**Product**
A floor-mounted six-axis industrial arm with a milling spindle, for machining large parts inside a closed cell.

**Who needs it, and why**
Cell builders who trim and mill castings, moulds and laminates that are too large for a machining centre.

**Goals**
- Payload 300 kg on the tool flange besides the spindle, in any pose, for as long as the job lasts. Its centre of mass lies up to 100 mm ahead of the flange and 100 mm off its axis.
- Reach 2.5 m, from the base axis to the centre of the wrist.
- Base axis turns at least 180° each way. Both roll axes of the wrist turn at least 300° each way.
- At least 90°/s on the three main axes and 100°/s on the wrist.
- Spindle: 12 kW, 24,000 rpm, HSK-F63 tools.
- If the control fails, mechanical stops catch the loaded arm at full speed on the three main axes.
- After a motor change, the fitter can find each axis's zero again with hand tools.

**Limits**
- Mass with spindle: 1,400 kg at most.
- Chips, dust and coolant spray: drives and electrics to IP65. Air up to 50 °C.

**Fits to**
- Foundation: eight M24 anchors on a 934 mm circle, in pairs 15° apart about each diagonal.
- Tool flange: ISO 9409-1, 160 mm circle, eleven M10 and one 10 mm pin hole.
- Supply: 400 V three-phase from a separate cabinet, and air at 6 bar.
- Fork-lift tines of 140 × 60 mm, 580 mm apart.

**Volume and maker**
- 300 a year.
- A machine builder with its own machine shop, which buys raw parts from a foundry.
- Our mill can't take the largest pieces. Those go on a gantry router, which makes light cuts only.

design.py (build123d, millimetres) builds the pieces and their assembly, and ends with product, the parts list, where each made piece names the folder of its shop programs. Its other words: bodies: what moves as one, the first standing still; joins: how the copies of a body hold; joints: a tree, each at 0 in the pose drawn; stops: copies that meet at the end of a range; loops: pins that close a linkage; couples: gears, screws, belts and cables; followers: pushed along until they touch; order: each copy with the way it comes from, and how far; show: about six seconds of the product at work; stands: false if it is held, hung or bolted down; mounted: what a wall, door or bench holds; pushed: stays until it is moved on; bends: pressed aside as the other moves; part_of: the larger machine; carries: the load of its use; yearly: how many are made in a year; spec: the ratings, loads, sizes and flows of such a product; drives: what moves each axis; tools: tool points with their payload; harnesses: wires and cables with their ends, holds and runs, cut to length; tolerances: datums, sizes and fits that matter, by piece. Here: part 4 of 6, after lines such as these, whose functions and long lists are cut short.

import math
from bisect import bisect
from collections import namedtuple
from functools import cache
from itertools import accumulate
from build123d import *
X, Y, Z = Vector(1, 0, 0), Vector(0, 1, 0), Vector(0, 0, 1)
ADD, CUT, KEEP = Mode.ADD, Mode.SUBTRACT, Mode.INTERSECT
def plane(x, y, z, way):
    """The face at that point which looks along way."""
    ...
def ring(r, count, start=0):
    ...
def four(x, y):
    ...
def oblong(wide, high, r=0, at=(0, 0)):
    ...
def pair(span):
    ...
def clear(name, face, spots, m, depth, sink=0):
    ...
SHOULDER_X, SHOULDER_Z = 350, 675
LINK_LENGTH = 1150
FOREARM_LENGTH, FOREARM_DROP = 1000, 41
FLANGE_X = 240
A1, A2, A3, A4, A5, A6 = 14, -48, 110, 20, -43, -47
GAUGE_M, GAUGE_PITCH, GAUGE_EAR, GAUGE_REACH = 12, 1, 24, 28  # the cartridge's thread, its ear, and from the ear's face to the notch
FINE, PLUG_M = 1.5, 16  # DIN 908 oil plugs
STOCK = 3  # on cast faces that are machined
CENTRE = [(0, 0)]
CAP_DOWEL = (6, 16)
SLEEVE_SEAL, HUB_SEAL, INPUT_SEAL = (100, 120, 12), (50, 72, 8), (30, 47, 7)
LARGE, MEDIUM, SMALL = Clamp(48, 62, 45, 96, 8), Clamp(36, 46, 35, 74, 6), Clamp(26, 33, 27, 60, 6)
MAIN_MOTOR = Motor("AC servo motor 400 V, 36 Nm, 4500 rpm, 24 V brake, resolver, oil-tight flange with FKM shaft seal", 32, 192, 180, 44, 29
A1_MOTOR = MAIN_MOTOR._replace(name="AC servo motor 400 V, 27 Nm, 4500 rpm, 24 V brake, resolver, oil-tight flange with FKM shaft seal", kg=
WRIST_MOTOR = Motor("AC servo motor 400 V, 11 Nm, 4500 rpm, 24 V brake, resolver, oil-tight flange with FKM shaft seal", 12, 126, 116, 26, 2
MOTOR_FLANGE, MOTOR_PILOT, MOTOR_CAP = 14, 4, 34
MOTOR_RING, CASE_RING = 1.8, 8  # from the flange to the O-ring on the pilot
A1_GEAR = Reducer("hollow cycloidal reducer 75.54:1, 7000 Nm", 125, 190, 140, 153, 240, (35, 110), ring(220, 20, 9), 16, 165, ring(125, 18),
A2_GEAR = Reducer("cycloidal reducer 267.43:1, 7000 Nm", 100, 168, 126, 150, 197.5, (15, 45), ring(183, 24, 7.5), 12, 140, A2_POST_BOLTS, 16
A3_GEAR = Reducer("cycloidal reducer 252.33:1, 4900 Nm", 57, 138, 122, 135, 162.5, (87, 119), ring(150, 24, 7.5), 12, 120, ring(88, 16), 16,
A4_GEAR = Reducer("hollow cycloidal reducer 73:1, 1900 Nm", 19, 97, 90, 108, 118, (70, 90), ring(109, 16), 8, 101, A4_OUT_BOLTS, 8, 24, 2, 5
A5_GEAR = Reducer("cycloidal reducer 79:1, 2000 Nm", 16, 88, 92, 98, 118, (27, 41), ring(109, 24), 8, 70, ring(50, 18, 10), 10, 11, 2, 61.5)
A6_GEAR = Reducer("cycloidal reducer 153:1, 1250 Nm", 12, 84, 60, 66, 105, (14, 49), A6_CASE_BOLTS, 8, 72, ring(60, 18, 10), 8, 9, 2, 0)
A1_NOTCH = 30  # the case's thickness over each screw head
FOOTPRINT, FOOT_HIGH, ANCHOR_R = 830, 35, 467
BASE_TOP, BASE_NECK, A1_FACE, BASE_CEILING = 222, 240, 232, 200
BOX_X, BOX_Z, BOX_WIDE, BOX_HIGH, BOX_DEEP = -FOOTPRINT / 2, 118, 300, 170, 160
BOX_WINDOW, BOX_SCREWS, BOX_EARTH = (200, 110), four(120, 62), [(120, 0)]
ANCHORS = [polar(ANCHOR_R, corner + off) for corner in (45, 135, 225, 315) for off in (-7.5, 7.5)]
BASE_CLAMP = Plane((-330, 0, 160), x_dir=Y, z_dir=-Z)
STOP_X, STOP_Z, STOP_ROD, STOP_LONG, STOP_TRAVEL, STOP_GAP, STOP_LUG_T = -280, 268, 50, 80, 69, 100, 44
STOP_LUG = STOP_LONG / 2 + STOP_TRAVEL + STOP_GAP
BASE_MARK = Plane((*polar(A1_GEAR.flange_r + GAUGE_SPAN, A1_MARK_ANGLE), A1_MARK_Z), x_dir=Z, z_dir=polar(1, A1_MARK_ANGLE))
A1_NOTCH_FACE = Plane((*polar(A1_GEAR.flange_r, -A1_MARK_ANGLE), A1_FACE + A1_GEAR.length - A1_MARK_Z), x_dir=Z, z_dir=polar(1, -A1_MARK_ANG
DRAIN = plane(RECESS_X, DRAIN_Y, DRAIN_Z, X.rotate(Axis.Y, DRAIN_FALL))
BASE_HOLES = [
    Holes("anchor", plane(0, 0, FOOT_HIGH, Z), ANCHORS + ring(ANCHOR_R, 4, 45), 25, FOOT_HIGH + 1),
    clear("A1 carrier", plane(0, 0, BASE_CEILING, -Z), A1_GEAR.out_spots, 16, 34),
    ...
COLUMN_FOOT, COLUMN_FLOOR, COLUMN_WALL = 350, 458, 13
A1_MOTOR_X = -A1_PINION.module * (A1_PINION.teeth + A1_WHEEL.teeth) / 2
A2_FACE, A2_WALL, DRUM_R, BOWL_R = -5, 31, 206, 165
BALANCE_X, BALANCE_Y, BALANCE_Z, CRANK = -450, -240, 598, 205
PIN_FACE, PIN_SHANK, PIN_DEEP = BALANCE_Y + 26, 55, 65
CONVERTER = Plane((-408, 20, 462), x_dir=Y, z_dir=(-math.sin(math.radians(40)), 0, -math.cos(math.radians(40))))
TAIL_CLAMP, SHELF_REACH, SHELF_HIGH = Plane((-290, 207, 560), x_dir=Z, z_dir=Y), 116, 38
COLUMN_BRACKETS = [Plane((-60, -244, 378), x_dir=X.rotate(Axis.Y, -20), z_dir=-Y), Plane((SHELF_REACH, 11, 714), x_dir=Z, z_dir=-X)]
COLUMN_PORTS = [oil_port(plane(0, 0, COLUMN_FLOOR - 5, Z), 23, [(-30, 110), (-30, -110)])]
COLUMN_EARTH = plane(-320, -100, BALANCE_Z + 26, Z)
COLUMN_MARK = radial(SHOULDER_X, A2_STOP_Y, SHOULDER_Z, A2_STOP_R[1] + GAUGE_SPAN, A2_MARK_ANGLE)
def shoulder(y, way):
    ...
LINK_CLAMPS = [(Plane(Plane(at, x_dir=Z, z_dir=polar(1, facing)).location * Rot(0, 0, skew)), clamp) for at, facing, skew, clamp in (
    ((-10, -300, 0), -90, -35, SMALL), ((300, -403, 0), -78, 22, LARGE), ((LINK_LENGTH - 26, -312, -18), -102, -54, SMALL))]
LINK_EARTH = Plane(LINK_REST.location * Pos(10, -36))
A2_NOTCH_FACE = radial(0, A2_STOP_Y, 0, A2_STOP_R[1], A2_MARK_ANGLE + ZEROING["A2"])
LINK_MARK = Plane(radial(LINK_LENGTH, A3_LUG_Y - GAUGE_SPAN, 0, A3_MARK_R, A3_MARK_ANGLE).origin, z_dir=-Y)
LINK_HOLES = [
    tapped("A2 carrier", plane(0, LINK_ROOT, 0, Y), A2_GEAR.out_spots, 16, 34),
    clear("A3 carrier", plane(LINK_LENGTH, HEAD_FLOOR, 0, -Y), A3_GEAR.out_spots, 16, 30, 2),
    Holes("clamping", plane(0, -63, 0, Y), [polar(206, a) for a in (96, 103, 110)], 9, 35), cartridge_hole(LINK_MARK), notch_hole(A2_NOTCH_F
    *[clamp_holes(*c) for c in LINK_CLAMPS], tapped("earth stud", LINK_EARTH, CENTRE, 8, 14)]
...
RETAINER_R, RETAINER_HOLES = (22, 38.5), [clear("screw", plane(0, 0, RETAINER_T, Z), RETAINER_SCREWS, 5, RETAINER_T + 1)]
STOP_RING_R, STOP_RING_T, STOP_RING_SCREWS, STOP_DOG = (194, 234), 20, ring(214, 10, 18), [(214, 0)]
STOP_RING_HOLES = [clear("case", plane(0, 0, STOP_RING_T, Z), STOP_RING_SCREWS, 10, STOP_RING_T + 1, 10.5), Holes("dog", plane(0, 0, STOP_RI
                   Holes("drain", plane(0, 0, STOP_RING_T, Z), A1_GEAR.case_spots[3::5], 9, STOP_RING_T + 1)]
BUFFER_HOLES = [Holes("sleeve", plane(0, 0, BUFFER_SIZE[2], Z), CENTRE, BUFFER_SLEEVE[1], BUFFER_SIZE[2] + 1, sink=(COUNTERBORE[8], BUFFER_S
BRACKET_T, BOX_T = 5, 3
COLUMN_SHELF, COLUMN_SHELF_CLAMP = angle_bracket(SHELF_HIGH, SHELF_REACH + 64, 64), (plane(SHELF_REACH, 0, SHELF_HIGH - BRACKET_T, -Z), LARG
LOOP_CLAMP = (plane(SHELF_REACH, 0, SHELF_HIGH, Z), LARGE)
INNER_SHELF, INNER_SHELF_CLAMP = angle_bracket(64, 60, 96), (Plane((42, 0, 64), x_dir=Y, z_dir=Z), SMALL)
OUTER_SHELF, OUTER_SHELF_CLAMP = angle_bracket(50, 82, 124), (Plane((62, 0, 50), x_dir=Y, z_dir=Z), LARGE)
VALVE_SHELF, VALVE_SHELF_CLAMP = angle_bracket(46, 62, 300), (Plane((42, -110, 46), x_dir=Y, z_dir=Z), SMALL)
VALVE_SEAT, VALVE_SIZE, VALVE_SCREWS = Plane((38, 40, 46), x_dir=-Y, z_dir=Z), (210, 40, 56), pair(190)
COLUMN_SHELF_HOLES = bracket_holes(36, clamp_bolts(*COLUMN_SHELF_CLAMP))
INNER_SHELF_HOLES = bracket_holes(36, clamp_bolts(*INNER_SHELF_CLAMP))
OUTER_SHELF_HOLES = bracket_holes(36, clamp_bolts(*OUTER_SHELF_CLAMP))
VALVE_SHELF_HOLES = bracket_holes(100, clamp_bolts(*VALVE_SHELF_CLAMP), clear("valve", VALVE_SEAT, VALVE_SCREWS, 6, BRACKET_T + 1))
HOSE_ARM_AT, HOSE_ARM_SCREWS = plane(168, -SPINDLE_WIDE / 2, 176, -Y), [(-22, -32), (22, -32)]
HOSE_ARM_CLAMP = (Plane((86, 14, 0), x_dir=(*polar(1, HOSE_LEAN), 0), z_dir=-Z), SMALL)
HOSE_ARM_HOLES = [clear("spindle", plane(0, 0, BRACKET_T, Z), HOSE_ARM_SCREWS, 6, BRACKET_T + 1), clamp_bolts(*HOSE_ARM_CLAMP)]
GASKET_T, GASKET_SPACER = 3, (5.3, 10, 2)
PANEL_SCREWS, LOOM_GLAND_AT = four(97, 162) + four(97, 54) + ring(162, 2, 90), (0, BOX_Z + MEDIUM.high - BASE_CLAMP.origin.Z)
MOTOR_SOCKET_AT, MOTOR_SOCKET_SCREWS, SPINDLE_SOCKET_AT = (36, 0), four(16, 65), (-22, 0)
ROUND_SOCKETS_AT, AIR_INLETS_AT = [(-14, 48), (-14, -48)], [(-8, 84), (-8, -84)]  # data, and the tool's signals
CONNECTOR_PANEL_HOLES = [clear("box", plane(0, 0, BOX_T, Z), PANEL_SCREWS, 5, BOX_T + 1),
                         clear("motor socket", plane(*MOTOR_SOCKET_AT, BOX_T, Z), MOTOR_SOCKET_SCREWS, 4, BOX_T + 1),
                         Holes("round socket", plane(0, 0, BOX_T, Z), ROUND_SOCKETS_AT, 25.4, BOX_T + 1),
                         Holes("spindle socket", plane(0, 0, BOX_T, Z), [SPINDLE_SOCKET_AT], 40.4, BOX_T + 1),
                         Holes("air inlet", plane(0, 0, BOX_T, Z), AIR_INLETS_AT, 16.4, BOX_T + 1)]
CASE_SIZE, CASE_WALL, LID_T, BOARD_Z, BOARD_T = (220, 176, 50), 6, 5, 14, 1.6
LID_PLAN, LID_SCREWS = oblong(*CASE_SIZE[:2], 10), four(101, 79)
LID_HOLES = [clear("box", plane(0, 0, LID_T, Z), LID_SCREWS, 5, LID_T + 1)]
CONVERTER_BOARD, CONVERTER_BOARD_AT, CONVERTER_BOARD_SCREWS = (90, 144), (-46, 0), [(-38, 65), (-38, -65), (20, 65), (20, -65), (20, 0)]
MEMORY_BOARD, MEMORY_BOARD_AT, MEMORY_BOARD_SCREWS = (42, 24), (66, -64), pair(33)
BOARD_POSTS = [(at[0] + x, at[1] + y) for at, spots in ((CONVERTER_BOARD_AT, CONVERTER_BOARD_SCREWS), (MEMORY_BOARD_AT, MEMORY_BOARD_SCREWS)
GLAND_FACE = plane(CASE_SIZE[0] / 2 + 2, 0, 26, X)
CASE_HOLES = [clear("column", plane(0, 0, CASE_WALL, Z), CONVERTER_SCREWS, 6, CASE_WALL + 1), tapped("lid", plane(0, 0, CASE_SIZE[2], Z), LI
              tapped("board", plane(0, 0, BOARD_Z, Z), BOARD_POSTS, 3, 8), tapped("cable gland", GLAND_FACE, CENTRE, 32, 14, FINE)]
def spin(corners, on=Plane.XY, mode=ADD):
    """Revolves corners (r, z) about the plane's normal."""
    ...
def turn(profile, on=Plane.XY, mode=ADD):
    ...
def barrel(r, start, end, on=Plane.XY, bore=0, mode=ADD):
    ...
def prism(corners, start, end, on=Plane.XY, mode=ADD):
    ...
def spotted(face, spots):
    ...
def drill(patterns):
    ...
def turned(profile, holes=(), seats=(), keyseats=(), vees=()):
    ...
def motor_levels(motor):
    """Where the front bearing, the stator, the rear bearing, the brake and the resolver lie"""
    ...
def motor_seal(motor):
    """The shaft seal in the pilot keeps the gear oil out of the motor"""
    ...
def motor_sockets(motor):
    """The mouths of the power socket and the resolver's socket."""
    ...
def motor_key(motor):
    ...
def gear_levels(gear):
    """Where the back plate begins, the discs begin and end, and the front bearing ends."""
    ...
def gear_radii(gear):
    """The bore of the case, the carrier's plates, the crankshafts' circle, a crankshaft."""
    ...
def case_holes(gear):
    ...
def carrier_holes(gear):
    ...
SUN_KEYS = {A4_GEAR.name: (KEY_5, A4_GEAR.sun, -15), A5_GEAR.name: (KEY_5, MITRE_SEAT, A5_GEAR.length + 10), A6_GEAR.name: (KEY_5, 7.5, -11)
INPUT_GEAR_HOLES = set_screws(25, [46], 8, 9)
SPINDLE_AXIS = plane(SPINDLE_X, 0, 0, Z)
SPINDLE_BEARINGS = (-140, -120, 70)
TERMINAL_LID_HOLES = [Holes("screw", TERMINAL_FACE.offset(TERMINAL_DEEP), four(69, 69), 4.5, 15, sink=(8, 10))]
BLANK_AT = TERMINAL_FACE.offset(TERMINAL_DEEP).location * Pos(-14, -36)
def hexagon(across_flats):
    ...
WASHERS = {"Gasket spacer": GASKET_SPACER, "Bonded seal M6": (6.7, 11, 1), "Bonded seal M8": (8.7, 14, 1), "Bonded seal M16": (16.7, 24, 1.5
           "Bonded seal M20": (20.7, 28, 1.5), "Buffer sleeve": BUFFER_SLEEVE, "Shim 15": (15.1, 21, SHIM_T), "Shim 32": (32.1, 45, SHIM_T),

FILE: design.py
def make_accumulator():
    top = ACCUMULATOR_LENGTH
    with BuildPart() as accumulator:
        spin([(4, -12), (10, -12), (10, 0), (14, 0), (14, 16), (45, 20, 28), (45, top, 36), (8, top), (8, top + 12), (0, top + 12), (0, top - 5), (40, top - 5, 32), (40, 25, 24), (4, 22)])
        prism(hexagon(32), 0, 12)
        barrel(4, -12, 22, mode=CUT)
    return accumulator.part


def make_gauge():
    with BuildPart() as gauge:
        barrel(PLUG_M / 2, -12, 0)
        prism(hexagon(22), 0, 10)
        turn([(0, 10), (31.5, 10, 3), (31.5, 36, 1), (28, 36), (28, 34), (0, 34)])
    return gauge.part


def make_fill_valve():
    with BuildPart() as valve:
        turn([(0, -12), (PLUG_M / 2, -12, 1), (PLUG_M / 2, 12), (10, 12), (10, 26, 1), (0, 26)])
        prism(hexagon(22), 0, 8)
    return valve.part


def make_burst_disc():
    with BuildPart() as plug:
        turn([(0, -12), (PLUG_M / 2, -12, 1), (PLUG_M / 2, 10), (9, 10), (9, 18, 1), (0, 18)])
        prism(hexagon(22), 0, 10)
        for start, stop in ((-12, 4), (5, 18)):
            barrel(3, start, stop, mode=CUT)
    return plug.part


CLAMP_FOOT, CLAMP_WIDE = 10, 24


def make_clamp(clamp):
    """The foot lies on z = 0; the conduit runs along y."""
    r = clamp.bore / 2
    with BuildPart() as piece:
        prism(oblong(clamp.span + 18, CLAMP_WIDE, 5), 0, CLAMP_FOOT)
        prism([(r + 7, 0), (r + 7, clamp.high + r + 7, r + 6), (-r - 7, clamp.high + r + 7, r + 6), (-r - 7, 0)], -CLAMP_WIDE / 2, CLAMP_WIDE / 2, Plane.XZ)
        barrel(r, -CLAMP_WIDE, CLAMP_WIDE, plane(0, 0, clamp.high, Y), mode=CUT)
        drill([clear("foot", plane(0, 0, CLAMP_FOOT, Z), pair(clamp.span), clamp.m, CLAMP_FOOT)])
    return piece.part


def make_grommet():
    return turned([(7, -14, 2), (25, -14, 1), (25, 0), (31, 0), (31, 4, 2), (7, 4, 2)])


def make_cable_gland(thread, bundle):
    """Its insert closes round each cable; one bore is drawn for them all"""
    with BuildPart() as gland:
        turn([(0, -9), (thread / 2, -9), (thread / 2, 0), (thread / 2 + 1.5, 0), (thread / 2 + 1.5, 26, 3), (0, 26)])
        prism(hexagon(thread + 5), 0, 6)
        barrel(bundle / 2, -9, 26, mode=CUT)
    return gland.part


def make_motor_socket():
    with BuildPart() as socket:
        prism(oblong(43, 140, 4), 0, 5)
        prism(oblong(43, 118, 5), 5, 29)
        prism(oblong(34, 110, 3), -22, 0)
        prism(oblong(35, 110, 3), 14, 29, mode=CUT)
        for y in (-36, 36):
            barrel(4, -28, 28, plane(0, y, 10, X))
        drill([clear("panel", plane(0, 0, 5, Z), MOTOR_SOCKET_SCREWS, 4, 5)])
    return socket.part


def make_bulkhead(thread, bore):
    """A round socket or air inlet, with its collar on z = 0."""
    with BuildPart() as piece:
        barrel(thread / 2, -22, 24)
        prism(hexagon(thread + 5), 0, 4)
        barrel(bore / 2, 8, 24, mode=CUT)
    return piece.part


def make_lock_nut(thread, high=4):
    with BuildPart() as nut:
        prism(hexagon(thread + 5), 0, high)
        barrel(thread / 2, 0, high, mode=CUT)
    return nut.part


VALVE_INLETS = [plane(x, -VALVE_SIZE[1] / 2 - 12, 44, -Y) for x in (82, 62)]
VALVE_OUTLETS, VALVE_SOCKET = [plane(82, VALVE_SIZE[1] / 2 + 12, z, Y) for z in (44, 22)], plane(36, -VALVE_SIZE[1] / 2 - 4, 44, -Y)


def make_valve_block():
    with BuildPart() as block:
        prism(oblong(*VALVE_SIZE[:2], 5), 0, CLAMP_FOOT)
        prism(oblong(VALVE_SIZE[0] - 32, VALVE_SIZE[1], 3), CLAMP_FOOT, VALVE_SIZE[2])
        for mouth in (*VALVE_INLETS, *VALVE_OUTLETS, VALVE_SOCKET):
            barrel(6.5, -14, 0, mouth, 4)
        drill([clear("foot", plane(0, 0, CLAMP_FOOT, Z), VALVE_SCREWS, 6, CLAMP_FOOT)])
    return block.part


def make_throttle_knob():
    with BuildPart() as knob:
        turn([(0, 0), (7, 0), (7, 8), (11, 8, 1), (11, 30, 2), (0, 30)], plane(50, VALVE_SIZE[1] / 2, 42, Y))
    return knob.part


def make_valve_coil():
    side = plane(-22, VALVE_SIZE[1] / 2, 32, Y)
    with BuildPart() as coil:
        prism(oblong(70, 44, 4), 0, 54, side)
        prism(oblong(88, 48, 4), 54, 72, side)
    return coil.part


# ================================================================ where everything stands, in the order in which it goes together

BASE = Rot(0, 0, -90)
COLUMN = BASE * Rot(0, 0, -A1)
UPPER = COLUMN * Pos(SHOULDER_X, 0, SHOULDER_Z) * Rot(0, A2, 0)
ARM = UPPER * Pos(LINK_LENGTH, 0, 0) * Rot(0, A3, 0)
WRIST = ARM * Pos(FOREARM_LENGTH, 0, -FOREARM_DROP)
ROLL = WRIST * Rot(-A4, 0, 0)
TILT = ROLL * Rot(0, A5, 0)
TOOL = TILT * Pos(FLANGE_X, 0, 0) * Rot(-A6, 0, 0)
PLACES, BODIES, JOINS = {}, {}, []


def on(frame, face):
    return frame * face.location


def point(frame, *at):
    return [round(v, 4) for v in (frame * Pos(at or (0, 0, 0))).position]


def toward(frame, way=Z):
    return [round(v, 7) for v in (frame * Pos(way)).position - frame.position]


def copies(piece, body, *places):
    first = len(PLACES.setdefault(piece, [])) + 1
    PLACES[piece] += places
    names = [f"{piece}-{first + k}" for k in range(len(places))]
    BODIES.setdefault(body, []).extend(names)
    return names


def last(piece):
    return f"{piece}-{len(PLACES[piece])}"


def step(names, frame, way, travel):
    return {"put": names, "from": toward(frame, way), "travel": travel}


def put(piece, body, at, way=Z, travel=60, to=None, how="press", path=None):
    """One copy, which comes from that way of its own frame and may be joined to the last copy of another piece."""
    partner = to and last(to)
    names = copies(piece, body, at)
    if to:
        JOINS.append([names[0], partner, how])
    return {"put": names, "path": [toward(at, move) for move in path]} if path else step(names, at, way, travel)


def group(name, steps, frame, way, travel, join=None):
    if join:
        JOINS.append([*join, "press"])
    return [{"group": name, "steps": steps}, step(["@" + name], frame, way, travel)]


def screw_in(piece, body, frame, face, spots, travel):
    return step(copies(piece, body, *[frame * place for place in spotted(face, spots)]), on(frame, face), Z, travel)


def bolt(m, length, body, frame, face, spots, sunk=0):
    return screw_in(f"Screw M{m}x{length}", body, frame, face, spots, length + sunk + 2)


def bolt_through(holes, m, length, body, frame, sunk=0):
    sink = holes.sink[1] if holes.sink else 0
    return bolt(m, length, body, frame, holes.plane.offset(-sink), holes.spots, sink + sunk)


def bolt_round(m, length, body, frame, face, spots, washer=None, lift=2):
    """Screws round a neck, which come in from the side with their washers, a quarter at a time."""
    at, steps = on(frame, face), []
    for u, v in four(1, 1):
        quarter = [(x, y) for x, y in spots if x * u > 0 and y * v > 0]
        if washer:
            steps.append({"put": screw_in(washer, body, frame, face, quarter, 0)["put"], "path": [toward(at, Z * length), toward(at, Vector(u, v) * 100)]})
        names = bolt(m, length, body, frame, face.offset(WASHERS[washer][2] if washer else 0), quarter)["put"]
        steps.append({"put": names, "path": [toward(at, Z * (length + lift)), toward(at, Vector(u, v) * 100)]})
    return steps


def nuts(m, body, frame, face, spots):
    return screw_in(f"Nut M{m}", body, frame, face, spots, 2 * m + 2)


def set_screw(holes, length, body, frame, sunk=0):
    return screw_in(f"Set screw M{holes.d}x{length}", body, frame, holes.plane.offset(-sunk), CENTRE, 20)


def sealed_bolts(holes, m, length, body, frame, sunk=0):
    face, deep = holes.plane.offset(-holes.sink[1] if holes.sink else 0), holes.sink[1] if holes.sink else sunk
    return [screw_in(f"Bonded seal M{m}", body, frame, face, holes.spots, deep + 2), bolt(m, length, body, frame, face.offset(1), holes.spots, deep)]


def o_ring(r, z, body, frame, way, travel, cord=3):
    """The ring in the groove of a spigot with that radius."""
    return put(f"O ring {2 * r + 1 - 2 * cord:g}x{cord}", body, frame * Pos(0, 0, z), way, travel)


def earth_stud(body, frame, face, spots=CENTRE):
    return screw_in("Earth stud", body, frame, face, spots, 20)


def plugs(ports, body, frame):
    return [screw_in("Oil plug", body, frame, port.plane.offset(-port.sink[1] if port.sink else 0), port.spots, 20) for port in ports]


def cartridge(body, frame, face):
    """It goes in with its lock nut on."""
    at = on(frame, face)
    return group(body + " cartridge", [put("Zeroing cartridge", body, at), put("Cartridge nut", body, at, -Z, GAUGE_REACH + 5)], at, Z, GAUGE_REACH + 2)


def notch(body, frame, face, to):
    return put("Gauge notch", body, on(frame, face), travel=12, to=to)


def keyed(seat, body, frame, shaft, path=None):
    """A key in its seat. path: how far it is lifted, and then led along the shaft."""
    key, r, z = seat
    return put(f"Key {key.width}x{key.height}x{key.length}", body, on(frame, Plane((r - key.sunk, 0, z), x_dir=Z, z_dir=X)), Z, 10, shaft, path=path and [Z * path[0], X * path[1]])


def shim(mitre, body, at, travel):
    """at: the frame of the mitre gear that rests on it."""
    return put(f"Shim {2 * mitre.bore:g}", body, at * Pos(0, 0, mitre.back), -Z, travel)


def bearing(size, at, way, shaft_body, housing_body, shaft=None, housing=None, travel=60):
    name = f"Bearing {size}"
    rings = copies(name + " inner ring", shaft_body, at) + copies(name + " outer ring", housing_body, at)
    JOINS.extend([piece, seat, "press"] for piece, seat in zip(rings, (shaft, housing)) if seat)
    return step(rings, at, way, travel)


def reducer(axis, gear, case_at, case_body, carrier_at, carrier_body, sun_at=None):
    (_, start, end, front), circle = gear_levels(gear), gear_radii(gear)[2]
    unit = (copies(f"{axis} reducer case", case_body, case_at) + copies(f"{axis} reducer seal", case_body, case_at * Pos(0, 0, gear.case) * Rot(180, 0, 0))
            + copies(f"{axis} reducer carrier", carrier_body, carrier_at)
            + copies(f"{axis} reducer bearing", carrier_body, *[carrier_at * Pos(0, 0, z) for z in (start + end - front, end)])
            + copies(f"{axis} reducer disc", carrier_body, *[carrier_at * Pos(0, 0, z) for z in (start, (start + end) / 2)])
            + copies(f"{axis} reducer crankshaft", carrier_body, *[carrier_at * Pos(*spot) for spot in ring(circle, 3)])
            + (copies(f"{axis} input gear", f"{axis} input", sun_at) if sun_at else []))
    steps = [{"put": unit}, o_ring(gear.r, gear.flange[0] - CASE_RING, case_body, case_at, -Z, gear.flange[0] + 30)]
    if gear.face_ring:
        steps.append(put(f"O ring {2 * gear.face_ring - 3:g}x3", carrier_body, carrier_at * Pos(0, 0, gear.length - 1), Z, 30))
    return steps


def servo(kind, motor, housing_at, body, rotor_at, rotor_body):
    levels = motor_levels(motor)
    names = [name for part in ("housing", "stator", "brake", "resolver") for name in copies(f"{kind} motor {part}", body, housing_at)]
    names += copies(f"{kind} motor bearing", body, *[housing_at * Pos(0, 0, levels[k][0]) for k in (0, 2)]) + copies(f"{kind} motor rotor", rotor_body, rotor_at)
    names += copies(f"{kind} motor seal", body, housing_at * Pos(0, 0, MOTOR_PILOT - motor_seal(motor)[2]))
    return [{"put": names}, keyed(motor_key(motor), rotor_body, rotor_at, f"{kind} motor rotor"),
            o_ring(motor.pilot / 2, MOTOR_RING, body, housing_at, Z, motor.reach + 5, 2)]


def bolt_motor(motor, body, at):
    return bolt(motor.hole, 35 if motor.hole == 12 else 30, body, at, plane(0, 0, -MOTOR_FLANGE, -Z), motor.bolts)


HOLDS = {}


def clamp_on(hold, body, frame, face, clamp, on_sheet=False, aside=None):
    """aside: the way from which the screws come, where something stands over them."""
    at, length = on(frame, face), 25 if on_sheet or clamp.m == 8 else 20
    steps = [put(f"Conduit clamp {clamp.conduit}", body, at, travel=20), bolt(clamp.m, length, body, at, plane(0, 0, CLAMP_FOOT, Z), pair(clamp.span))]
    if aside:
        steps[1] = {"put": steps[1]["put"], "path": [toward(at, Z * (length + 2)), toward(at, aside)]}
    if hold:
        HOLDS[hold] = {"by": steps[0]["put"][0], "at": point(at, 0, 0, clamp.high), "along": toward(at, Y)}
    return steps + ([nuts(clamp.m, body, at, plane(0, 0, -BRACKET_T, -Z), pair(clamp.span))] if on_sheet else [])


def bracket(piece, body, at, holes):
    return [put(piece, body, at, X, 25), bolt_through(holes[0], 8, 16, body, at)]


def buffers(faces, body, frame):
    return [s for face in faces for s in (put("Buffer", body, on(frame, face), travel=20), put("Buffer sleeve", body, on(frame, face), travel=30),
                                          bolt_through(BUFFER_HOLES[0], 8, 20, body, on(frame, face)))]


A1_AT, A2_BACK, A3_BACK = plane(0, 0, A1_BACK, -Z), A2_FACE + A2_GEAR.flange[0], A3_FACE + A3_GEAR.flange[0]
A4_AT, A5_AT, A6_AT = plane(WRIST_FRONT - A4_GEAR.flange[0], 0, 0, X), plane(0, FORK_LEFT + A5_GEAR.flange[1], 0, -Y), plane(FORK_FRONT - A6_GEAR.flange[0], 0, 0, X)
PINION_PHASE, GEAR_PLATE_AT = Rot(0, 0, 180 / WRIST_PINION.teeth), on(WRIST, plane(GEAR_PLATE_REAR, 0, 0, X))
MOTORS = {"A1": on(COLUMN, plane(A1_MOTOR_X, 0, COLUMN_FLOOR, -Z)) * Rot(0, 0, 180), "A2": on(COLUMN, shoulder(A2_WALL + MOTOR_PLATE_T, -Y)) * Rot(0, 0, 180),
          "A3": on(ARM, plane(0, A3_MOTOR_FACE, 0, -Y)) * Rot(0, 0, 180), "A4": on(ARM, plane(FOREARM_REAR, 0, SHAFT_Z[0], X)),
          "A5": on(ARM, plane(FOREARM_REAR, 0, SHAFT_Z[1], X)), "A6": GEAR_PLATE_AT * Rot(0, 0, 180)}
ANCHOR, CRANK_PIN = (COLUMN * Pos(BALANCE_X, BALANCE_Y, BALANCE_Z)).position, (UPPER * Pos(0, BALANCE_Y, CRANK)).position
BALANCE = Plane(ANCHOR, x_dir=(CRANK_PIN - ANCHOR).cross(Vector(toward(COLUMN, Y))), z_dir=CRANK_PIN - ANCHOR).location
BALANCE_LENGTH = (CRANK_PIN - ANCHOR).length
STOP = on(BASE, plane(STOP_X, 0, STOP_Z, -Y))
BOX = on(BASE, plane(BOX_X, 0, BOX_Z, -X))
BOX_FLOOR = plane(0, 0, BOX_T, Z)
BOX_SEALS = BOX_FLOOR.offset(WASHERS["Bonded seal M8"][2])
FRAME = BOX * Pos(0, 0, BOX_DEEP) * Rot(0, 0, -90)
PANEL = FRAME * Pos(0, 0, BOX_T + GASKET_SPACER[2])
LOOM_GLAND = on(BOX, plane(*LOOM_GLAND_AT, 0, -Z))
CASE = on(COLUMN, CONVERTER)
VALVE_PLATE = on(ARM, Plane((VALVE_PLATE_X, SIDE_PAD, BRACKET_Z), x_dir=Y, z_dir=Z))
VALVE = on(VALVE_PLATE, VALVE_SEAT)

def first_axis():
    case, rotor = on(COLUMN, A1_AT), MOTORS["A1"] * Rot(0, 0, 180)
    pinion, sleeve = rotor * Pos(0, 0, 32), BASE * Pos(0, 0, BASE_CEILING - 10)
    wheel, stop_ring = COLUMN * Pos(0, 0, A1_BACK + 10), case * Pos(0, 0, A1_GEAR.flange[1])
    return [
        {"put": copies("Base", "base", BASE)}, put("Drain plug", "base", on(BASE, DRAIN.offset(-1)), travel=20),
        put("Stop block", "A1 stop", BASE * Pos(STOP_X, 0, STOP_Z - STOP_LOW), travel=100),
        *[put("Stop buffer", "base", STOP * Pos(0, 0, z), Y, 100, "Base", "glue") for z in (-STOP_LUG, STOP_LUG - STOP_GAP)],
        put("Stop rod", "base", STOP * Pos(0, 0, -STOP_BAR_LONG / 2), travel=STOP_BAR_LONG + 10),
        screw_in("Set screw M10x20", "base", BASE, plane(STOP_X, 0, STOP_Z + STOP_GROOVE_R + 20, Z), BASE_HOLES[-2].spots, 20),
        *group("column", [
            {"put": copies("Column", "column", COLUMN)},
            *group("A1 reducer", [*reducer("A1", A1_GEAR, case, "column", on(BASE, A1_AT), "base", case), put("A1 wheel", "A1 input", wheel),
                                  bolt_through(A1_WHEEL_HOLES[0], 8, 25, "A1 input", wheel), notch("column", case, A1_NOTCH_FACE, "A1 reducer case")], COLUMN, -Z, 120),
            bolt(16, 55, "column", case, plane(0, 0, A1_GEAR.flange[0] + A1_NOTCH, Z), A1_GEAR.case_spots),
            put("Stop ring", "column", stop_ring), bolt_through(STOP_RING_HOLES[0], 10, 25, "column", stop_ring),
            put("Stop dog", "column", stop_ring * Pos(*STOP_DOG[0], STOP_RING_T - DOG_SUNK))], BASE, Z, 100),
        bolt_through(BASE_HOLES[1], 16, 60, "base", BASE), *cartridge("base", BASE, BASE_MARK),
        *group("sleeve", [put("Cable sleeve", "base", sleeve), o_ring(50, SLEEVE_RING, "base", sleeve, Z, 270)], BASE, -Z, 480, ["Cable sleeve-1", "Base-1"]),
        put("Sleeve seal", "column", on(COLUMN, plane(0, 0, COLUMN_FLOOR, -Z)), -Z, 60, "Column"), *plugs(COLUMN_PORTS, "column", COLUMN),
        *group("A1 motor", [*servo("A1", A1_MOTOR, MOTORS["A1"], "column", rotor, "A1 rotor"),
                            put("A1 pinion", "A1 rotor", pinion), set_screw(A1_PINION_HOLES[0], 8, "A1 rotor", pinion, 4)], COLUMN, Z, 400),
        bolt_motor(A1_MOTOR, "column", MOTORS["A1"])]


def second_axis():
    case, plate = on(COLUMN, shoulder(A2_BACK, -Y)), on(COLUMN, shoulder(A2_WALL, Y))
    return [
        *group("A2 reducer", reducer("A2", A2_GEAR, case, "column", on(UPPER, plane(0, A2_BACK, 0, -Y)), "link arm"), case, Z, 300),
        bolt_through(case_holes(A2_GEAR)[0], 12, 50, "column", case),
        *group("link arm", [{"put": copies("Link arm", "link arm", UPPER)}, *buffers(A2_BUFFERS, "link arm", UPPER), notch("link arm", UPPER, A2_NOTCH_FACE, "Link arm")], UPPER, -Y, 300),
        bolt_through(carrier_holes(A2_GEAR)[0], 16, 140, "link arm", on(UPPER, plane(0, A2_BACK, 0, -Y))),
        *group("motor plate", [put("Motor plate", "column", plate), put("Hub seal", "column", on(plate, plane(0, 0, HUB_SEAL_Z, -Z)), to="Motor plate"),
                               o_ring(128, MOTOR_PLATE_RING, "column", plate, -Z, 20)], plate, Z, 300),
        bolt_through(MOTOR_PLATE_HOLES[0], 8, 25, "column", plate), *plugs(MOTOR_PLATE_HOLES[2:], "column", plate),
        *group("A2 motor", [*servo("Main", MAIN_MOTOR, MOTORS["A2"], "column", MOTORS["A2"], "A2 rotor"),
                            put("A2 input gear", "A2 rotor", MOTORS["A2"]), set_screw(INPUT_GEAR_HOLES[0], 8, "A2 rotor", MOTORS["A2"], 1)], plate, Z, 350),
        bolt_motor(MAIN_MOTOR, "column", MOTORS["A2"]), *cartridge("column", COLUMN, COLUMN_MARK)]


def third_axis():
    case = on(ARM, plane(0, A3_BACK, 0, -Y))
    return [
        *group("forearm", [
            {"put": copies("Forearm", "forearm", ARM)}, *[screw_in("Pad plug", "forearm", ARM, holes.plane.offset(-1), holes.spots, 20) for holes in PAD_CLAMPING],
            put("Input seal", "forearm", on(ARM, plane(0, A3_SEAL_FACE - STOCK + INPUT_SEAL[2], 0, -Y)), Z, 150, "Forearm"),
            *group("A3 reducer", reducer("A3", A3_GEAR, case, "forearm", on(UPPER, plane(LINK_LENGTH, A3_BACK, 0, -Y)), "link arm"), case, Z, 150),
            bolt_through(case_holes(A3_GEAR)[0], 12, 50, "forearm", case), *buffers(A3_BUFFERS, "forearm", ARM),
            *plugs(FOREARM_PORTS, "forearm", ARM), notch("forearm", ARM, A3_NOTCH_FACE, "Forearm")], ARM, Y, 120),
        bolt_through(LINK_HOLES[1], 16, 55, "link arm", UPPER), *cartridge("link arm", UPPER, LINK_MARK),
        *group("A3 motor", [*servo("Main", MAIN_MOTOR, MOTORS["A3"], "forearm", MOTORS["A3"], "A3 rotor"),
                            put("A3 input gear", "A3 rotor", MOTORS["A3"]), set_screw(INPUT_GEAR_HOLES[0], 8, "A3 rotor", MOTORS["A3"], 1)], ARM, Y, 220),
        bolt_motor(MAIN_MOTOR, "forearm", MOTORS["A3"])]


def cross_shaft(body, seat, housing_body, housing, phase):
    """A cross shaft of A6 with its bearings and its mitre gear."""
    at, retainer = seat * Rot(0, 0, phase), seat * Pos(0, 0, CROSS_OUT)
    steps = [put("Cross shaft", body, at)]
    steps += [bearing("6304", at * Pos(0, 0, z), way, body, housing_body, last("Cross shaft"), housing) for z, way in ((CROSS_IN, -Z), (CROSS_OUT - 15, Z))]
    steps += [shim(SMALL_MITRE, body, at, 40), keyed(KEYSEATS["cross shaft"][0], body, at, "Cross shaft"), put("Small mitre gear", body, at, -Z, 40, "Cross shaft")]
    return [*group(body, steps, at, Z, 110), put("Bearing retainer", housing_body, retainer), bolt_through(RETAINER_HOLES[0], 5, 10, housing_body, retainer),
            keyed(KEYSEATS["cross shaft"][1], body, at, "Cross shaft", (6, 40))]


def transfer_gear(body, at):
    return [put("Transfer gear", body, at * Pos(0, 0, CROSS_OUT), to="Cross shaft", how="glue"), put("Circlip", body, at * Pos(0, 0, TRANSFER_CLIP), Z, 20, "Cross shaft", "snap")]


def hand():
    """Neck and fork, with the drives of A5 and A6."""
    a5, a6, side, shafts = on(TILT, A5_AT), on(TILT, A6_AT), on(ROLL, plane(0, 0, 0, -Y)), on(WRIST, plane(0, 0, 0, X))
    first, second, cap = on(TILT, plane(0, 0, 0, -Y)), on(TILT, plane(CROSS_X, 0, 0, -Y)), on(TILT, plane(0, FORK_RIGHT, 0, -Y))
    a5_cap, idler = on(TILT, plane(0, FORK_LEFT + A5_GEAR.flange[1] - A5_GEAR.flange[0], 0, Y)), first * Pos(IDLER_X, 0, CROSS_OUT)
    phase = (side.inverse() * first).orientation.Z - A4
    a5_sun, a5_mitre, mitre = on(ROLL, A5_AT) * Rot(0, 0, -A4), on(ROLL, plane(0, 0, 0, Y)) * Rot(0, 0, A4), shafts * Rot(180, 0, 0)
    a6_sun, a6_mitre = a6 * Rot(0, 0, phase), on(TILT, plane(CROSS_X, 0, 0, X)) * Rot(0, 0, phase)
    return [
        {"put": copies("Wrist neck", "neck", ROLL)}, put("Wrist fork", "fork", TILT, X, 260),
        *group("A5 reducer", reducer("A5", A5_GEAR, a5, "fork", on(ROLL, A5_AT), "neck", a5_sun), a5, -Z, 120),
        bolt(8, 30, "fork", a5_cap, Plane.XY, A5_CASE_SCREWS), bolt(10, 25, "neck", ROLL, plane(0, NECK_FLOOR, 0, -Y), A5_GEAR.out_spots),
        shim(LARGE_MITRE, "A5 input", a5_mitre, 180), keyed(SUN_KEYS[A5_GEAR.name], "A5 input", a5_sun, "A5 input gear", (4, 180)),
        put("Large mitre gear", "A5 input", a5_mitre, -Z, 180, "A5 input gear"),
        *group("wrist shafts", [
            put("A5 tube", "A5 tube", shafts),
            *[bearing("6208", shafts * Pos(0, 0, z), way, "A5 tube", "neck", "A5 tube-1", "Wrist neck-1", 200) for z, way in ((NECK_REAR, -Z), (NECK_REAR + NECK_BORE - 18, Z))],
            put("Needle bearing HK1516", "A5 tube", shafts * Pos(0, 0, TUBE_FRONT - 16), to="A5 tube"),
            shim(LARGE_MITRE, "A5 tube", mitre, 60), keyed(KEYSEATS["A5 tube"][1], "A5 tube", shafts, "A5 tube"), put("Large mitre gear", "A5 tube", mitre, -Z, 60, "A5 tube"),
            put("Thrust washer", "A5 tube", shafts * Pos(0, 0, TUBE_REAR - THRUST_WASHER[2]), -Z, 20), put("Centre shaft", "A6 rotor", shafts, -Z, 400),
            put("Thrust bearing", "A5 tube", shafts * Pos(0, 0, TUBE_FRONT), Z, 40), put("Circlip", "A6 rotor", mitre * Pos(0, 0, SMALL_MITRE_BACK), -Z, 40, "Centre shaft", "snap"),
            shim(SMALL_MITRE, "A6 rotor", mitre, 40), keyed(KEYSEATS["centre shaft"][1], "A6 rotor", shafts, "Centre shaft", (3.5, 40)),
            put("Small mitre gear", "A6 rotor", mitre, -Z, 40, "Centre shaft")], shafts, -Z, 260),
        put("Trunnion seal", "fork", first * Pos(0, 0, FORK_GAP), to="Wrist fork"),
        *group("trunnion", [put("Trunnion", "neck", side), bearing("trunnion", side * Pos(0, 0, TRUNNION_BEARING), -Z, "neck", "fork", "Trunnion-1", "Wrist fork-1"),
                            o_ring(60, TRUNNION_RING, "neck", side, -Z, 20), *cross_shaft("A6 first cross shaft", side, "neck", "Trunnion-1", A4)], side, Z, 120),
        *sealed_bolts(TRUNNION_HOLES[0], 6, 35, "neck", side), *transfer_gear("A6 first cross shaft", side * Rot(0, 0, A4)),
        *group("A6 reducer", [*reducer("A6", A6_GEAR, a6, "fork", a6 * Rot(0, 0, -A6), "flange", a6_sun), shim(SMALL_MITRE, "A6 input", a6_mitre, 40),
                              keyed(SUN_KEYS[A6_GEAR.name], "A6 input", a6_sun, "A6 input gear"), put("Small mitre gear", "A6 input", a6_mitre, -Z, 40, "A6 input gear")], a6, Z, 80),
        bolt_through(case_holes(A6_GEAR)[0], 8, 45, "fork", a6), put("Seal guard", "fork", a6 * Pos(0, 0, A6_GEAR.flange[1]), to="A6 reducer case"),
        *cross_shaft("A6 second cross shaft", second, "fork", "Wrist fork-1", -phase),
        *transfer_gear("A6 second cross shaft", second * Rot(0, 0, -phase)),
        *[put(pin, "fork", cap * Pos(*spot, -CAP_DOWEL[1] / 2) * Rot(0, 0, CAP_DOWEL_ANGLE), to="Wrist fork") for pin, spot in zip(("Cap dowel", "Cap diamond pin"), CAP_DOWELS)],
        *group("gear cap", [
            put("Gear cap", "fork", cap),
            *group("idler", [put("Idler gear", "A6 idler", idler * Rot(0, 0, phase + 180 / TRANSFER.teeth)),
                             put("Needle bearing HK1516", "A6 idler", idler * Pos(0, 0, TRANSFER.start), to="Idler gear"),
                             put("Idler pin", "fork", cap * Pos(IDLER_X, 0, IDLER_BOSS), -Z, to="Gear cap")], cap, -Z, 60)], cap, Z, 60),
        bolt_through(GEAR_CAP_HOLES[0], 6, 20, "fork", cap), put("A5 cap", "fork", a5_cap), bolt_through(A5_CAP_HOLES[1], 8, 50, "fork", a5_cap),
        *plugs(A5_CAP_PORTS, "fork", a5_cap), *plugs(FORK_PORTS, "fork", TILT), *plugs(NECK_PORTS, "neck", ROLL),
        notch("neck", ROLL, A5_NOTCH_FACE, "Wrist neck"), *cartridge("fork", TILT, FORK_MARK)]


def wrist():
    def clip(x):
        return put("Wheel circlip", "A5 tube", on(WRIST, plane(x, 0, 0, X)), -Z, 130, "A5 tube", "snap")

    case, plate = on(WRIST, A4_AT), GEAR_PLATE_AT
    steps = [
        {"put": copies("Wrist housing", "forearm", WRIST)},
        *group("A4 reducer", [*reducer("A4", A4_GEAR, case, "forearm", on(ROLL, A4_AT), "neck", case),
                              put("Needle bearing HK3016", "A4 input", case * Pos(0, 0, -25), -Z, to="A4 input gear"),
                              keyed(SUN_KEYS[A4_GEAR.name], "A4 input", case, "A4 input gear"),
                              put("A4 wheel", "A4 input", on(WRIST, plane(A4_WHEEL_X, 0, 0, X)), -Z, to="A4 input gear")], case, Z, 130),
        bolt_through(case_holes(A4_GEAR)[0], 8, 35, "forearm", case), notch("forearm", case, A4_NOTCH_FACE, "A4 reducer case"),
        *group("hand", hand(), case, Z, 200), *bolt_round(8, 30, "neck", ROLL, plane(NECK_FLANGE, 0, 0, X), A4_GEAR.out_spots, lift=6), *cartridge("neck", ROLL, NECK_MARK),
        clip(WHEEL_CLIPS[1]), keyed(KEYSEATS["A5 tube"][0], "A5 tube", on(WRIST, plane(0, 0, 0, X)), "A5 tube", (6, -130)),
        put("A5 wheel", "A5 tube", on(WRIST, plane(A5_WHEEL_X, 0, 0, X)), -Z, 130, "A5 tube", "glue"), clip(WHEEL_CLIPS[0]),
        keyed(KEYSEATS["centre shaft"][0], "A6 rotor", on(WRIST, plane(0, 0, 0, X)), "Centre shaft", (6, -130))]
    inputs = [put("Gear plate", "forearm", plate), o_ring(GEAR_PLATE_R, GEAR_PLATE_RING, "forearm", plate, Z, 20)]
    for axis, y, wheel_x in (("A4", SHAFT_OFFSET, A4_WHEEL_X), ("A5", -SHAFT_OFFSET, A5_WHEEL_X)):
        at, body, pinion = plate * Pos(0, y) * PINION_PHASE, f"{axis} rotor", f"{axis} pinion"
        teeth_at, coupling = at * Pos(0, 0, wheel_x - 1 - GEAR_PLATE_REAR), at * Pos(0, 0, JAW_MIDDLE) * Rot(180, 0, 0)
        seats = (body, "forearm", pinion + "-1", "Gear plate-1")
        inputs += [put("Pinion seal", "forearm", at * Pos(0, 0, SEAL_SEAT), to="Gear plate"), bearing("6004", at, -Z, *seats),
                   *group(pinion, [put(pinion, body, teeth_at), bearing("3004", at * Pos(0, 0, FRONT_SEAT), -Z, *seats, 130)], at, Z, 130),
                   keyed(KEYSEATS[pinion][0], body, teeth_at, pinion), put("Jaw hub", body, coupling, Z, 50, pinion), put("Jaw spider", body, coupling, Z, 20, "Jaw hub")]
    coupling = plate * Pos(0, 0, SHAFT_START - COUPLING_LENGTH)
    return [
        *group("wrist", [
            *steps, *[put("Cap dowel", "forearm", on(WRIST, plane(x - CAP_DOWEL[1] / 2, *spots[0], X)), -Z, to="Wrist housing")
                      for x, spots in ((GEAR_PLATE_FRONT, GEAR_PLATE_DOWEL), (WRIST_REAR, WRIST_DOWEL))],
            *group("gear plate", inputs, plate, -Z, 160), *sealed_bolts(GEAR_PLATE_HOLES[0], 8, 40, "forearm", plate),
            *group("A6 motor", [*servo("Wrist", WRIST_MOTOR, MOTORS["A6"], "forearm", plate, "A6 rotor"),
                                put("Sliding coupling", "A6 rotor", coupling), set_screw(COUPLING_HOLES[0], 5, "A6 rotor", coupling)], plate, -Z, 120),
            bolt_motor(WRIST_MOTOR, "forearm", plate), *plugs(WRIST_PORTS, "forearm", WRIST)], WRIST, X, 320),
        *bolt_round(10, 35, "forearm", WRIST, plane(WRIST_REAR - WRIST_FLANGE_T, 0, 0, -X), WRIST_BOLTS, "Hardened washer M10")]


def rear_motor(axis):
    at, body = MOTORS[axis] * PINION_PHASE, f"{axis} rotor"
    shaft, coupling = at * Pos(0, 0, SHAFT_START), at * Pos(0, 0, SHAFT_START - COUPLING_LENGTH)
    return [*group(f"{axis} motor", [*servo("Wrist", WRIST_MOTOR, MOTORS[axis], "forearm", at, body),
                                     put("Coupling", body, coupling),
                                     *group(f"{axis} shaft", [put("Connecting shaft", body, shaft),
                                                              *[keyed(seat, body, shaft, "Connecting shaft") for seat in KEYSEATS["connecting shaft"]],
                                                              put("Jaw hub", body, shaft * Pos(0, 0, SHAFT_LENGTH + JAW_HUB + JAW_GAP / 2), to="Connecting shaft")], at, Z, 60),
                                     *[set_screw(holes, 5, body, coupling) for holes in COUPLING_HOLES]], at, -Z, 720),
            bolt_motor(WRIST_MOTOR, "forearm", MOTORS[axis])]

def counterbalance():
    head, rod = BALANCE * Pos(0, 0, HEAD_START), BALANCE * Pos(0, 0, BALANCE_LENGTH - EYE_SHANK - ROD_LENGTH)
    gland = head * Pos(0, 0, HEAD_T)
    heel = on(gland, plane(0, 0, ROD_SEAL_Z + SEAL_GROOVE, -Z))
    pins = {"column": on(COLUMN, plane(BALANCE_X, PIN_FACE, BALANCE_Z, -Y)), "link arm": on(UPPER, plane(0, PIN_FACE, CRANK, -Y))}
    piston, bottom, sealed = rod * Pos(0, 0, -PISTON_T), BALANCE * Pos(0, 0, BOTTOM_START), WASHERS["Bonded seal M16"][2]
    accumulators, fill, spare, gauge, relief = CYLINDER_HEAD_HOLES[1:6]

    def eye(body, pin_body, centre):
        at = centre * Pos(0, 0, -EYE_T / 2)
        return group(body + " eye", [put("Balance eye", body, at), bearing("SL045010", centre * Pos(0, 0, (PIN_SEAT - PIN_END) / 2), Z, pin_body, body, housing=last("Balance eye")),
                                     screw_in("Grease nipple", body, at, *EYE_HOLES[1][1:3], 10)], at, -Y, 40)

    return [
        *[s for body, at in pins.items() for s in (put("Balance pin", body, at, Z, 80, body.capitalize()), put("Pin spacer", body, at))],
        *group("counterbalance", [
            put("Cylinder tube", "cylinder", BALANCE * Pos(0, 0, TUBE_START)),
            put("Cylinder head", "cylinder", head, Z, 30, "Cylinder tube", "weld"), put("Cylinder bottom", "cylinder", bottom, -Z, 30, "Cylinder tube", "weld"),
            *group("piston rod", [put("Piston rod", "rod", rod), o_ring(14, PISTON_RING, "rod", rod, -Z, 50), put("Piston", "rod", piston, -Z),
                                  put("Piston seal", "rod", piston * Pos(0, 0, PISTON_SEAL_Z + BACK_UP_T), Z, ROD_LENGTH + 60, "Piston", "snap"),
                                  put("Piston back-up ring", "rod", piston * Pos(0, 0, PISTON_SEAL_Z), -Z, 30),
                                  *[put("Guide ring", "rod", piston * Pos(0, 0, z), way, 20, "Piston", "snap") for z, way in zip(GUIDE_RINGS_Z, (-Z, Z))]], rod, Z, 360),
            *group("gland", [put("Rod gland", "cylinder", gland), put("Rod seal", "cylinder", heel * Pos(0, 0, BACK_UP_T), Z, 30, "Rod gland", "snap"),
                             put("Rod back-up ring", "cylinder", heel, -Z, 30), put("Rod bush", "cylinder", gland * Pos(0, 0, -GLAND_SPIGOT), -Z, 30, "Rod gland"),
                             put("Rod wiper", "cylinder", gland * Pos(0, 0, GLAND_END - ROD_WIPER[2]), Z, 20, "Rod gland"),
                             o_ring(BORE_R, GLAND_RING, "cylinder", gland, -Z, 30)], gland, Z, 420),
            bolt_through(GLAND_HOLES[0], 8, 30, "cylinder", gland),
            step(copies("Bellows", "cylinder", gland * Pos(0, 0, GLAND_T)) + copies("Bellows end", "rod", gland * Pos(0, 0, GLAND_T)), gland, Z, 400),
            put("Gland cuff clamp", "cylinder", gland * Pos(0, 0, (GLAND_T + GLAND_END) / 2), Z, 400, "Bellows", "clamp"),
            put("Rod cuff clamp", "rod", rod * Pos(0, 0, ROD_LENGTH - ROD_CUFF / 2), Z, 50, "Bellows end", "clamp"),
            put("Jam nut", "cylinder", BALANCE * Pos(0, 0, EYE_SHANK), -Z, 50), screw_in("Breather", "cylinder", bottom, *VENT[0][1:3], 10),
            *eye("cylinder", "column", BALANCE * Rot(90, 0, 0)), *eye("rod", "link arm", BALANCE * Pos(0, 0, BALANCE_LENGTH) * Rot(-90, 180, 0)),
            *[screw_in(f"Bonded seal M{port.d}", "cylinder", head, port.plane, port.spots, 10) for port in (accumulators, gauge, relief, fill)],
            *[put("Accumulator", "cylinder", on(head, accumulators.plane) * Pos(x, y, sealed), path=[Z * 20, Vector(x, y) * 2]) for x, y in accumulators.spots],
            *[put(piece, "cylinder", on(head, port.plane.offset(sealed)), travel=20)
              for piece, port in (("Pressure gauge", gauge), ("Burst disc", relief), ("Fill valve", fill))], *plugs([spare], "cylinder", head)],
            COLUMN, -Y, 260),
        *[s for body, at in pins.items() for s in (put("Pin cap", body, at * Pos(0, 0, PIN_END), travel=20), bolt_through(PIN_CAP_HOLES[0], 8, 20, body, at * Pos(0, 0, PIN_END)))]]


def electrics():
    column_shelf, tub_shelf = [on(COLUMN, Plane(face.origin, x_dir=face.z_dir, z_dir=face.y_dir)) for face in COLUMN_BRACKETS]
    inner, outer = [on(ARM, Plane((x, -SIDE_PAD, BRACKET_Z), x_dir=-Y, z_dir=Z)) for x in BRACKET_X]
    return [
        *clamp_on("base", "base", BASE, BASE_CLAMP, MEDIUM),
        *group("box", [put("Connector box", "base", BOX),
                       *[put("Box wall", "base", on(BOX, Plane((0, side * (BOX_HIGH / 2 - BOX_T), 0), x_dir=X * -side, z_dir=Y * side)), Z, 20, "Connector box", "weld") for side in (1, -1)],
                       put("Box frame", "base", FRAME, Z, 20, "Connector box", "weld"),
                       *[put("Clinch nut", "base", on(FRAME, plane(*spot, 0, -Z)), Z, 10, "Box frame") for spot in PANEL_SCREWS],
                       put("Loom gland", "base", LOOM_GLAND, travel=20), put("Loom gland nut", "base", BOX * Pos(*LOOM_GLAND_AT, BOX_T), travel=20)], BOX, Z, 60),
        screw_in("Bonded seal M8", "base", BOX, BOX_FLOOR, BOX_SCREWS + BOX_EARTH, 10), bolt(8, 16, "base", BOX, BOX_SEALS, BOX_SCREWS), earth_stud("base", BOX, BOX_SEALS, BOX_EARTH),
        earth_stud("column", COLUMN, COLUMN_EARTH), earth_stud("link arm", UPPER, LINK_EARTH), earth_stud("forearm", ARM, FOREARM_EARTH),
        *bracket("Column bracket", "column", tub_shelf, COLUMN_SHELF_HOLES), *clamp_on("tub", "column", tub_shelf, *COLUMN_SHELF_CLAMP, True),
        *clamp_on("tail", "column", COLUMN, TAIL_CLAMP, LARGE),
        *bracket("Column bracket", "column", column_shelf, COLUMN_SHELF_HOLES), *clamp_on("shelf", "column", column_shelf, *LOOP_CLAMP, True),
        *[s for hold, (face, clamp) in zip(("root", "flank", "head"), LINK_CLAMPS) for s in clamp_on(hold, "link arm", UPPER, face, clamp)],
        *bracket("Inner bracket", "forearm", inner, INNER_SHELF_HOLES), *clamp_on("inner", "forearm", inner, *INNER_SHELF_CLAMP, True),
        *bracket("Outer bracket", "forearm", outer, OUTER_SHELF_HOLES), *clamp_on("outer", "forearm", outer, *OUTER_SHELF_CLAMP, True),
        *bracket("Valve plate", "forearm", VALVE_PLATE, VALVE_SHELF_HOLES), *clamp_on("plate", "forearm", VALVE_PLATE, *VALVE_SHELF_CLAMP, True),
        step([name for piece in ("Valve block", "Valve coil", "Throttle knob") for name in copies(piece, "forearm", VALVE)], VALVE, Z, 30),
        bolt(6, 25, "forearm", VALVE, plane(0, 0, CLAMP_FOOT, Z), VALVE_SCREWS),
        nuts(6, "forearm", VALVE, plane(0, 0, -BRACKET_T, -Z), VALVE_SCREWS),
        *clamp_on("rear", "forearm", ARM, *FOREARM_CLAMPS[0]), put("Grommet", "forearm", on(ARM, LEAD_HOLE), to="Forearm"),
        *[s for face, clamp in COUPLER_CLAMPS for s in clamp_on(None, "forearm", ARM, face, clamp)],
        put("Converter box", "column", CASE), *sealed_bolts(CASE_HOLES[0], 6, 16, "column", CASE, CASE_SIZE[2]), put("Cable gland", "column", on(CASE, GLAND_FACE), travel=20),
        put("Converter board", "column", CASE * Pos(*CONVERTER_BOARD_AT, BOARD_Z)), put("Memory board", "column", CASE * Pos(*MEMORY_BOARD_AT, BOARD_Z)),
        bolt(3, 8, "column", CASE, plane(0, 0, BOARD_Z + BOARD_T, Z), BOARD_POSTS, CASE_SIZE[2])]


def covers():
    """Both boxes are shut once they are wired."""
    rim, frame = CASE * Pos(0, 0, CASE_SIZE[2]), FRAME * Pos(0, 0, BOX_T)
    lid = rim * Pos(0, 0, GASKET_SPACER[2])
    socket = PANEL * Pos(*MOTOR_SOCKET_AT, BOX_T)
    panel = [put("Connector panel", "base", PANEL), put("Motor socket", "base", socket), bolt(4, 16, "base", socket, plane(0, 0, 5, Z), MOTOR_SOCKET_SCREWS),
             nuts(4, "base", socket, plane(0, 0, -BOX_T, -Z), MOTOR_SOCKET_SCREWS)]
    for piece, spots in (("Round socket", ROUND_SOCKETS_AT), ("Spindle socket", [SPINDLE_SOCKET_AT]), ("Air inlet", AIR_INLETS_AT)):
        panel += [s for spot in spots for s in (put(piece, "base", PANEL * Pos(*spot, BOX_T)), put(piece + " nut", "base", PANEL * Pos(*spot, -4), -Z, 30))]
    return [put("Panel gasket", "base", frame, travel=20), screw_in("Gasket spacer", "base", frame, Plane.XY, PANEL_SCREWS, 10),
            *group("panel", panel, BOX, Z, 45), bolt_through(CONNECTOR_PANEL_HOLES[0], 5, 16, "base", PANEL),
            put("Lid gasket", "column", rim, travel=20), screw_in("Gasket spacer", "column", rim, Plane.XY, LID_SCREWS, 10),
            put("Converter lid", "column", lid, travel=20), bolt_through(LID_HOLES[0], 5, 16, "column", lid)]


def spindle():
    face, axis, arm = on(TOOL, plane(0, 0, 0, X)), on(TOOL, SPINDLE_AXIS), on(TOOL, HOSE_ARM_AT)
    plate = face * Pos(0, 0, ADAPTER_HIGH)
    return [
        put("Tool flange", "flange", face), bolt_through(TOOL_FLANGE_HOLES[0], 8, 20, "flange", face), put("Diamond pin", "flange", face * Pos(*FLANGE_CIRCLE[0], -DOWEL), to="Tool flange"),
        put("Spindle adapter", "flange", face), bolt_through(ADAPTER_HOLES[0], 10, 30, "flange", face), put("Dowel", "flange", plate * Pos(*ADAPTER_DOWEL[0], -DOWEL), to="Spindle adapter"),
        put("Spindle plate", "flange", plate), bolt_through(SPINDLE_PLATE_HOLES[0], 8, 20, "flange", plate),
        *[put(pin, "flange", plate * Pos(*spot, SPINDLE_PLATE[2] - DOWEL) * Rot(0, 0, 90), to="Spindle plate") for pin, spot in zip(("Dowel", "Diamond pin"), SPINDLE_DOWELS)],
        step(copies("Spindle housing", "flange", TOOL) + copies("Spindle stator", "flange", axis) + copies("Spindle terminal box", "flange", TOOL)
             + copies("Spindle bearing", "flange", *[axis * Pos(0, 0, z) for z in SPINDLE_BEARINGS]) + copies("Spindle shaft", "spindle", axis), TOOL, X, 60),
        *bolt_round(8, 30, "flange", plate, plane(0, 0, 0, -Z), SPINDLE_SCREWS),
        put("Terminal lid", "flange", TOOL, X), bolt_through(TERMINAL_LID_HOLES[0], 4, 12, "flange", TOOL), put("Blanking plug", "flange", TOOL * BLANK_AT, travel=20),
        *clamp_on("neck", "neck", ROLL, NECK_CLAMP, SMALL, aside=Y * -200),
        put("Hose bracket", "flange", arm), bolt_through(HOSE_ARM_HOLES[0], 6, 16, "flange", arm), *clamp_on("tool", "flange", arm, *HOSE_ARM_CLAMP, True),
        put("Spindle plug", "flange", TOOL, to="Spindle terminal box", how="snap", path=[Z * 15, X * 120]),
        *group("tool", [{"put": [name for piece in ("Tool holder", "Collet nut", "Cutter") for name in copies(piece, "spindle", axis)]}], axis, -Z, 60, ["Tool holder-1", "Spindle shaft-1"])]


def anchors():
    """They go in before the link arm, which could tip a loose base over."""
    return [{"put": copies("Anchor bolt", "base", *[BASE * Pos(x, y, FOOT_HIGH) for x, y in ANCHORS if x * u > 0 and y * v > 0]),
             "path": [toward(BASE, Z * 60), toward(BASE, Vector(u, v) * 200)]} for u, v in four(1, 1)]


ORDER = [*first_axis(), *anchors(), *second_axis(), *third_axis(), *wrist(), *rear_motor("A4"), *rear_motor("A5"), *counterbalance(), *electrics(), *spindle(), *covers()]
JOINS += [["Box frame-1", f"Box wall-{k}", "weld"] for k in (1, 2)] + [["Bellows-1", "Rod gland-1", "press"], ["Bellows end-1", "Piston rod-1", "press"]]


def placed(piece, shape):
    return [place * shape for place in PLACES[piece]]


# ================================================================ wiring
# The cabinet, with its fuses, drivers and stop circuit, is left out: the harness ends at the sockets of the base.
#   400 V, six servo drivers  -> motor socket -> A1 to A3 (18 A, 6 mm2) and A4 to A6 (7 A, 1.5 mm2), each with its earth
#   24 V, two brake outputs   -> motor socket -> each motor's brake (1.2 A, 0.5 mm2); the cabinet's stop circuit cuts drivers and brakes
#   24 V, 0.5 A, and data     -> round socket -> converter board -> six resolvers and thermistors, and the memory board
#   400 V, spindle inverter   -> spindle socket -> plug on the spindle (24 A, 10 mm2); 24 V for its fan and its thermal switch
#   24 V, the tool's signals  -> second round socket -> valve, and the spindle's three sensors: the cabinet runs the spindle only
#                                with a tool clamped, and opens the valve only at standstill
#   air, 6 bar                -> first inlet -> valve -> tool release of the spindle; the second line leads the spent air back
#                                            -> throttle -> sealing air of the spindle's nose
#   protective earth          -> motor socket -> a stud each on base, column, link arm and forearm (6 mm2)
# The phases are single torsion cores, which bear the twist of A1 and the tight loop at the elbow; each has a braided screen and a polyurethane jacket.
# All 24 V circuits run in screened, jacketed twisted pairs, insulated for 600 V. The screens are clamped all round, in the shells of their plugs and in the gland
# of the connector box. That gland is split and the clamps are hinged, so the spindle's lines can be drawn out and renewed without the motors'.

DATA_NETS, MEMORY_NETS = ("+24V", "GND", "TX+", "TX-", "RX+", "RX-"), ("+3V3", "GND", "SDA", "SCL")
SENSOR_NETS = ("sensor+", "sensor-", "clamped", "open", "standstill")
COLOURS = ("white", "brown", "green", "yellow", "grey", "pink", "blue", "red")
PHASES = (("U", "black"), ("V", "brown"), ("W", "grey"))
MAIN_CORE, WRIST_CORE, SPINDLE_CORE, CONTROL_PAIR, CONTROL_QUAD = (6, 7, 18), (1.5, 4.8, 7), (10, 8.5, 24), (0.5, 5.5, 1.2), (0.5, 6.2, 1.2)  # mm2, diameter, amps
MOTOR_HOUSINGS = ("A1 motor housing-1", "Main motor housing-1", "Main motor housing-2", "Wrist motor housing-2", "Wrist motor housing-3", "Wrist motor housing-1")


def resolver_nets(axis):
    """Four twisted pairs. Two axes share an exciter; the screen ends in the motor's plug and in the box's gland."""
    return *[winding + pole for winding in (f"EXC{(axis + 1) // 2}", f"SIN{axis}", f"COS{axis}") for pole in "+-"], f"TEMP{axis}", "GND"


def end(copy, by, mouth, **more):
    return {"on": copy, "by": by, "at": point(mouth), "out": toward(mouth), "row": toward(mouth, Y), **more}


def round_pins(mouth, r, count):
    return {str(k): point(mouth, *at, 0) for k, at in enumerate(ring(r, count), 1)}


def led(frame, *points):
    return [point(frame, *at) for at in points]


def run(cover, *via):
    return {"via": list(via), "cover": cover} if cover else list(via)


def phases(unit, start, to, size, first=0):
    mm2, d, amps = size
    return [{"kind": f"1x{mm2} screened robot cable 600 V", "d": d, "from": start, "to": to, "cores": [[f"{unit} {net}", str(first + k), str(k), colour, amps]]}
            for k, (net, colour) in enumerate(PHASES, 1)]


def earth_core(unit, start, to, size, first=0):
    return [f"{unit} PE", f"{start}.{first + 4}", f"{to}.4", f"{size[0]} mm2 flex 600 V green-yellow"]


def brake_pair(unit, start, to, first=0):
    return screened(start, to, (f"{unit} brake+", f"{unit} brake-"), (first + 4, 4), *CONTROL_PAIR)


def screened(start, to, nets, firsts=(0, 0), mm2=0.14, d=5.4, amps=0.1):
    return {"kind": f"{len(nets)}x{mm2} screened robot cable 600 V, twisted pairs", "d": d, "from": start, "to": to,
            "cores": [[net, *[str(first + k) for first in firsts], colour, amps] for k, (net, colour) in enumerate(zip(nets, COLOURS), 1)]}


def motor_plugs(k):
    """The power plug and the resolver's plug on the motor of that axis."""
    mouths = motor_sockets(A1_MOTOR if k == 1 else MAIN_MOTOR if k < 4 else WRIST_MOTOR)
    return [end(MOTOR_HOUSINGS[k - 1], by, on(MOTORS[f"A{k}"], mouth), keyed="labels") for by, mouth in zip(("M40 6" if k < 4 else "M23 6", "M17 8"), mouths)]


def a6_couplers(side, *mates):
    """One half of both inline pairs on the forearm's flank."""
    mouths = [on(on(ARM, face), plane(0, 0, clamp.high, Y * side)) for face, clamp in COUPLER_CLAMPS]
    return [{"by": by, "body": "forearm", "at": point(mouth), "out": toward(mouth), "mates": mate} for by, mouth, mate in zip(("M23 6", "M17 8"), mouths, mates)]


def a6_lead():
    """It is plugged to the motor on the bench. While the wrist hangs before the forearm, a cord draws both couplers out of the 50 mm hole, one after the other;
    the split grommet then closes it."""
    grommet, way = on(ARM, LEAD_HOLE), ("A6", "power coupler", "power")
    ends = dict(zip(("power", "resolver", "power coupler", "resolver coupler"), motor_plugs(6) + a6_couplers(1, "Cable set.power 6", "Cable set.resolver 6")))
    for plug in ("power", "resolver"):
        ends[plug]["after"] = "@A6 motor"
    return {"name": "A6 lead", "after": last("Conduit clamp 17"), "ends": ends, "holds": {"grommet": {"by": "Grommet-1", "at": point(grommet, 0, 0, -5), "along": toward(grommet)}},
            "runs": [run("sleeve", "power", 215, *led(ARM, (190, -30, -40)), "grommet"), run("", "resolver", 210, *led(ARM, (192, -28, -68)), "grommet"),
                     run("sleeve", "grommet", 290, *led(ARM, (130, 165, -115), (50, 140, -145)), "power coupler"),
                     run("", "grommet", 325, *led(ARM, (130, 160, -108), (40, 125, -115)), "resolver coupler")],
            "wires": [earth_core(*way, WRIST_CORE)], "cables": [*phases(*way, WRIST_CORE), brake_pair(*way), screened("resolver coupler", "resolver", resolver_nets(6))]}
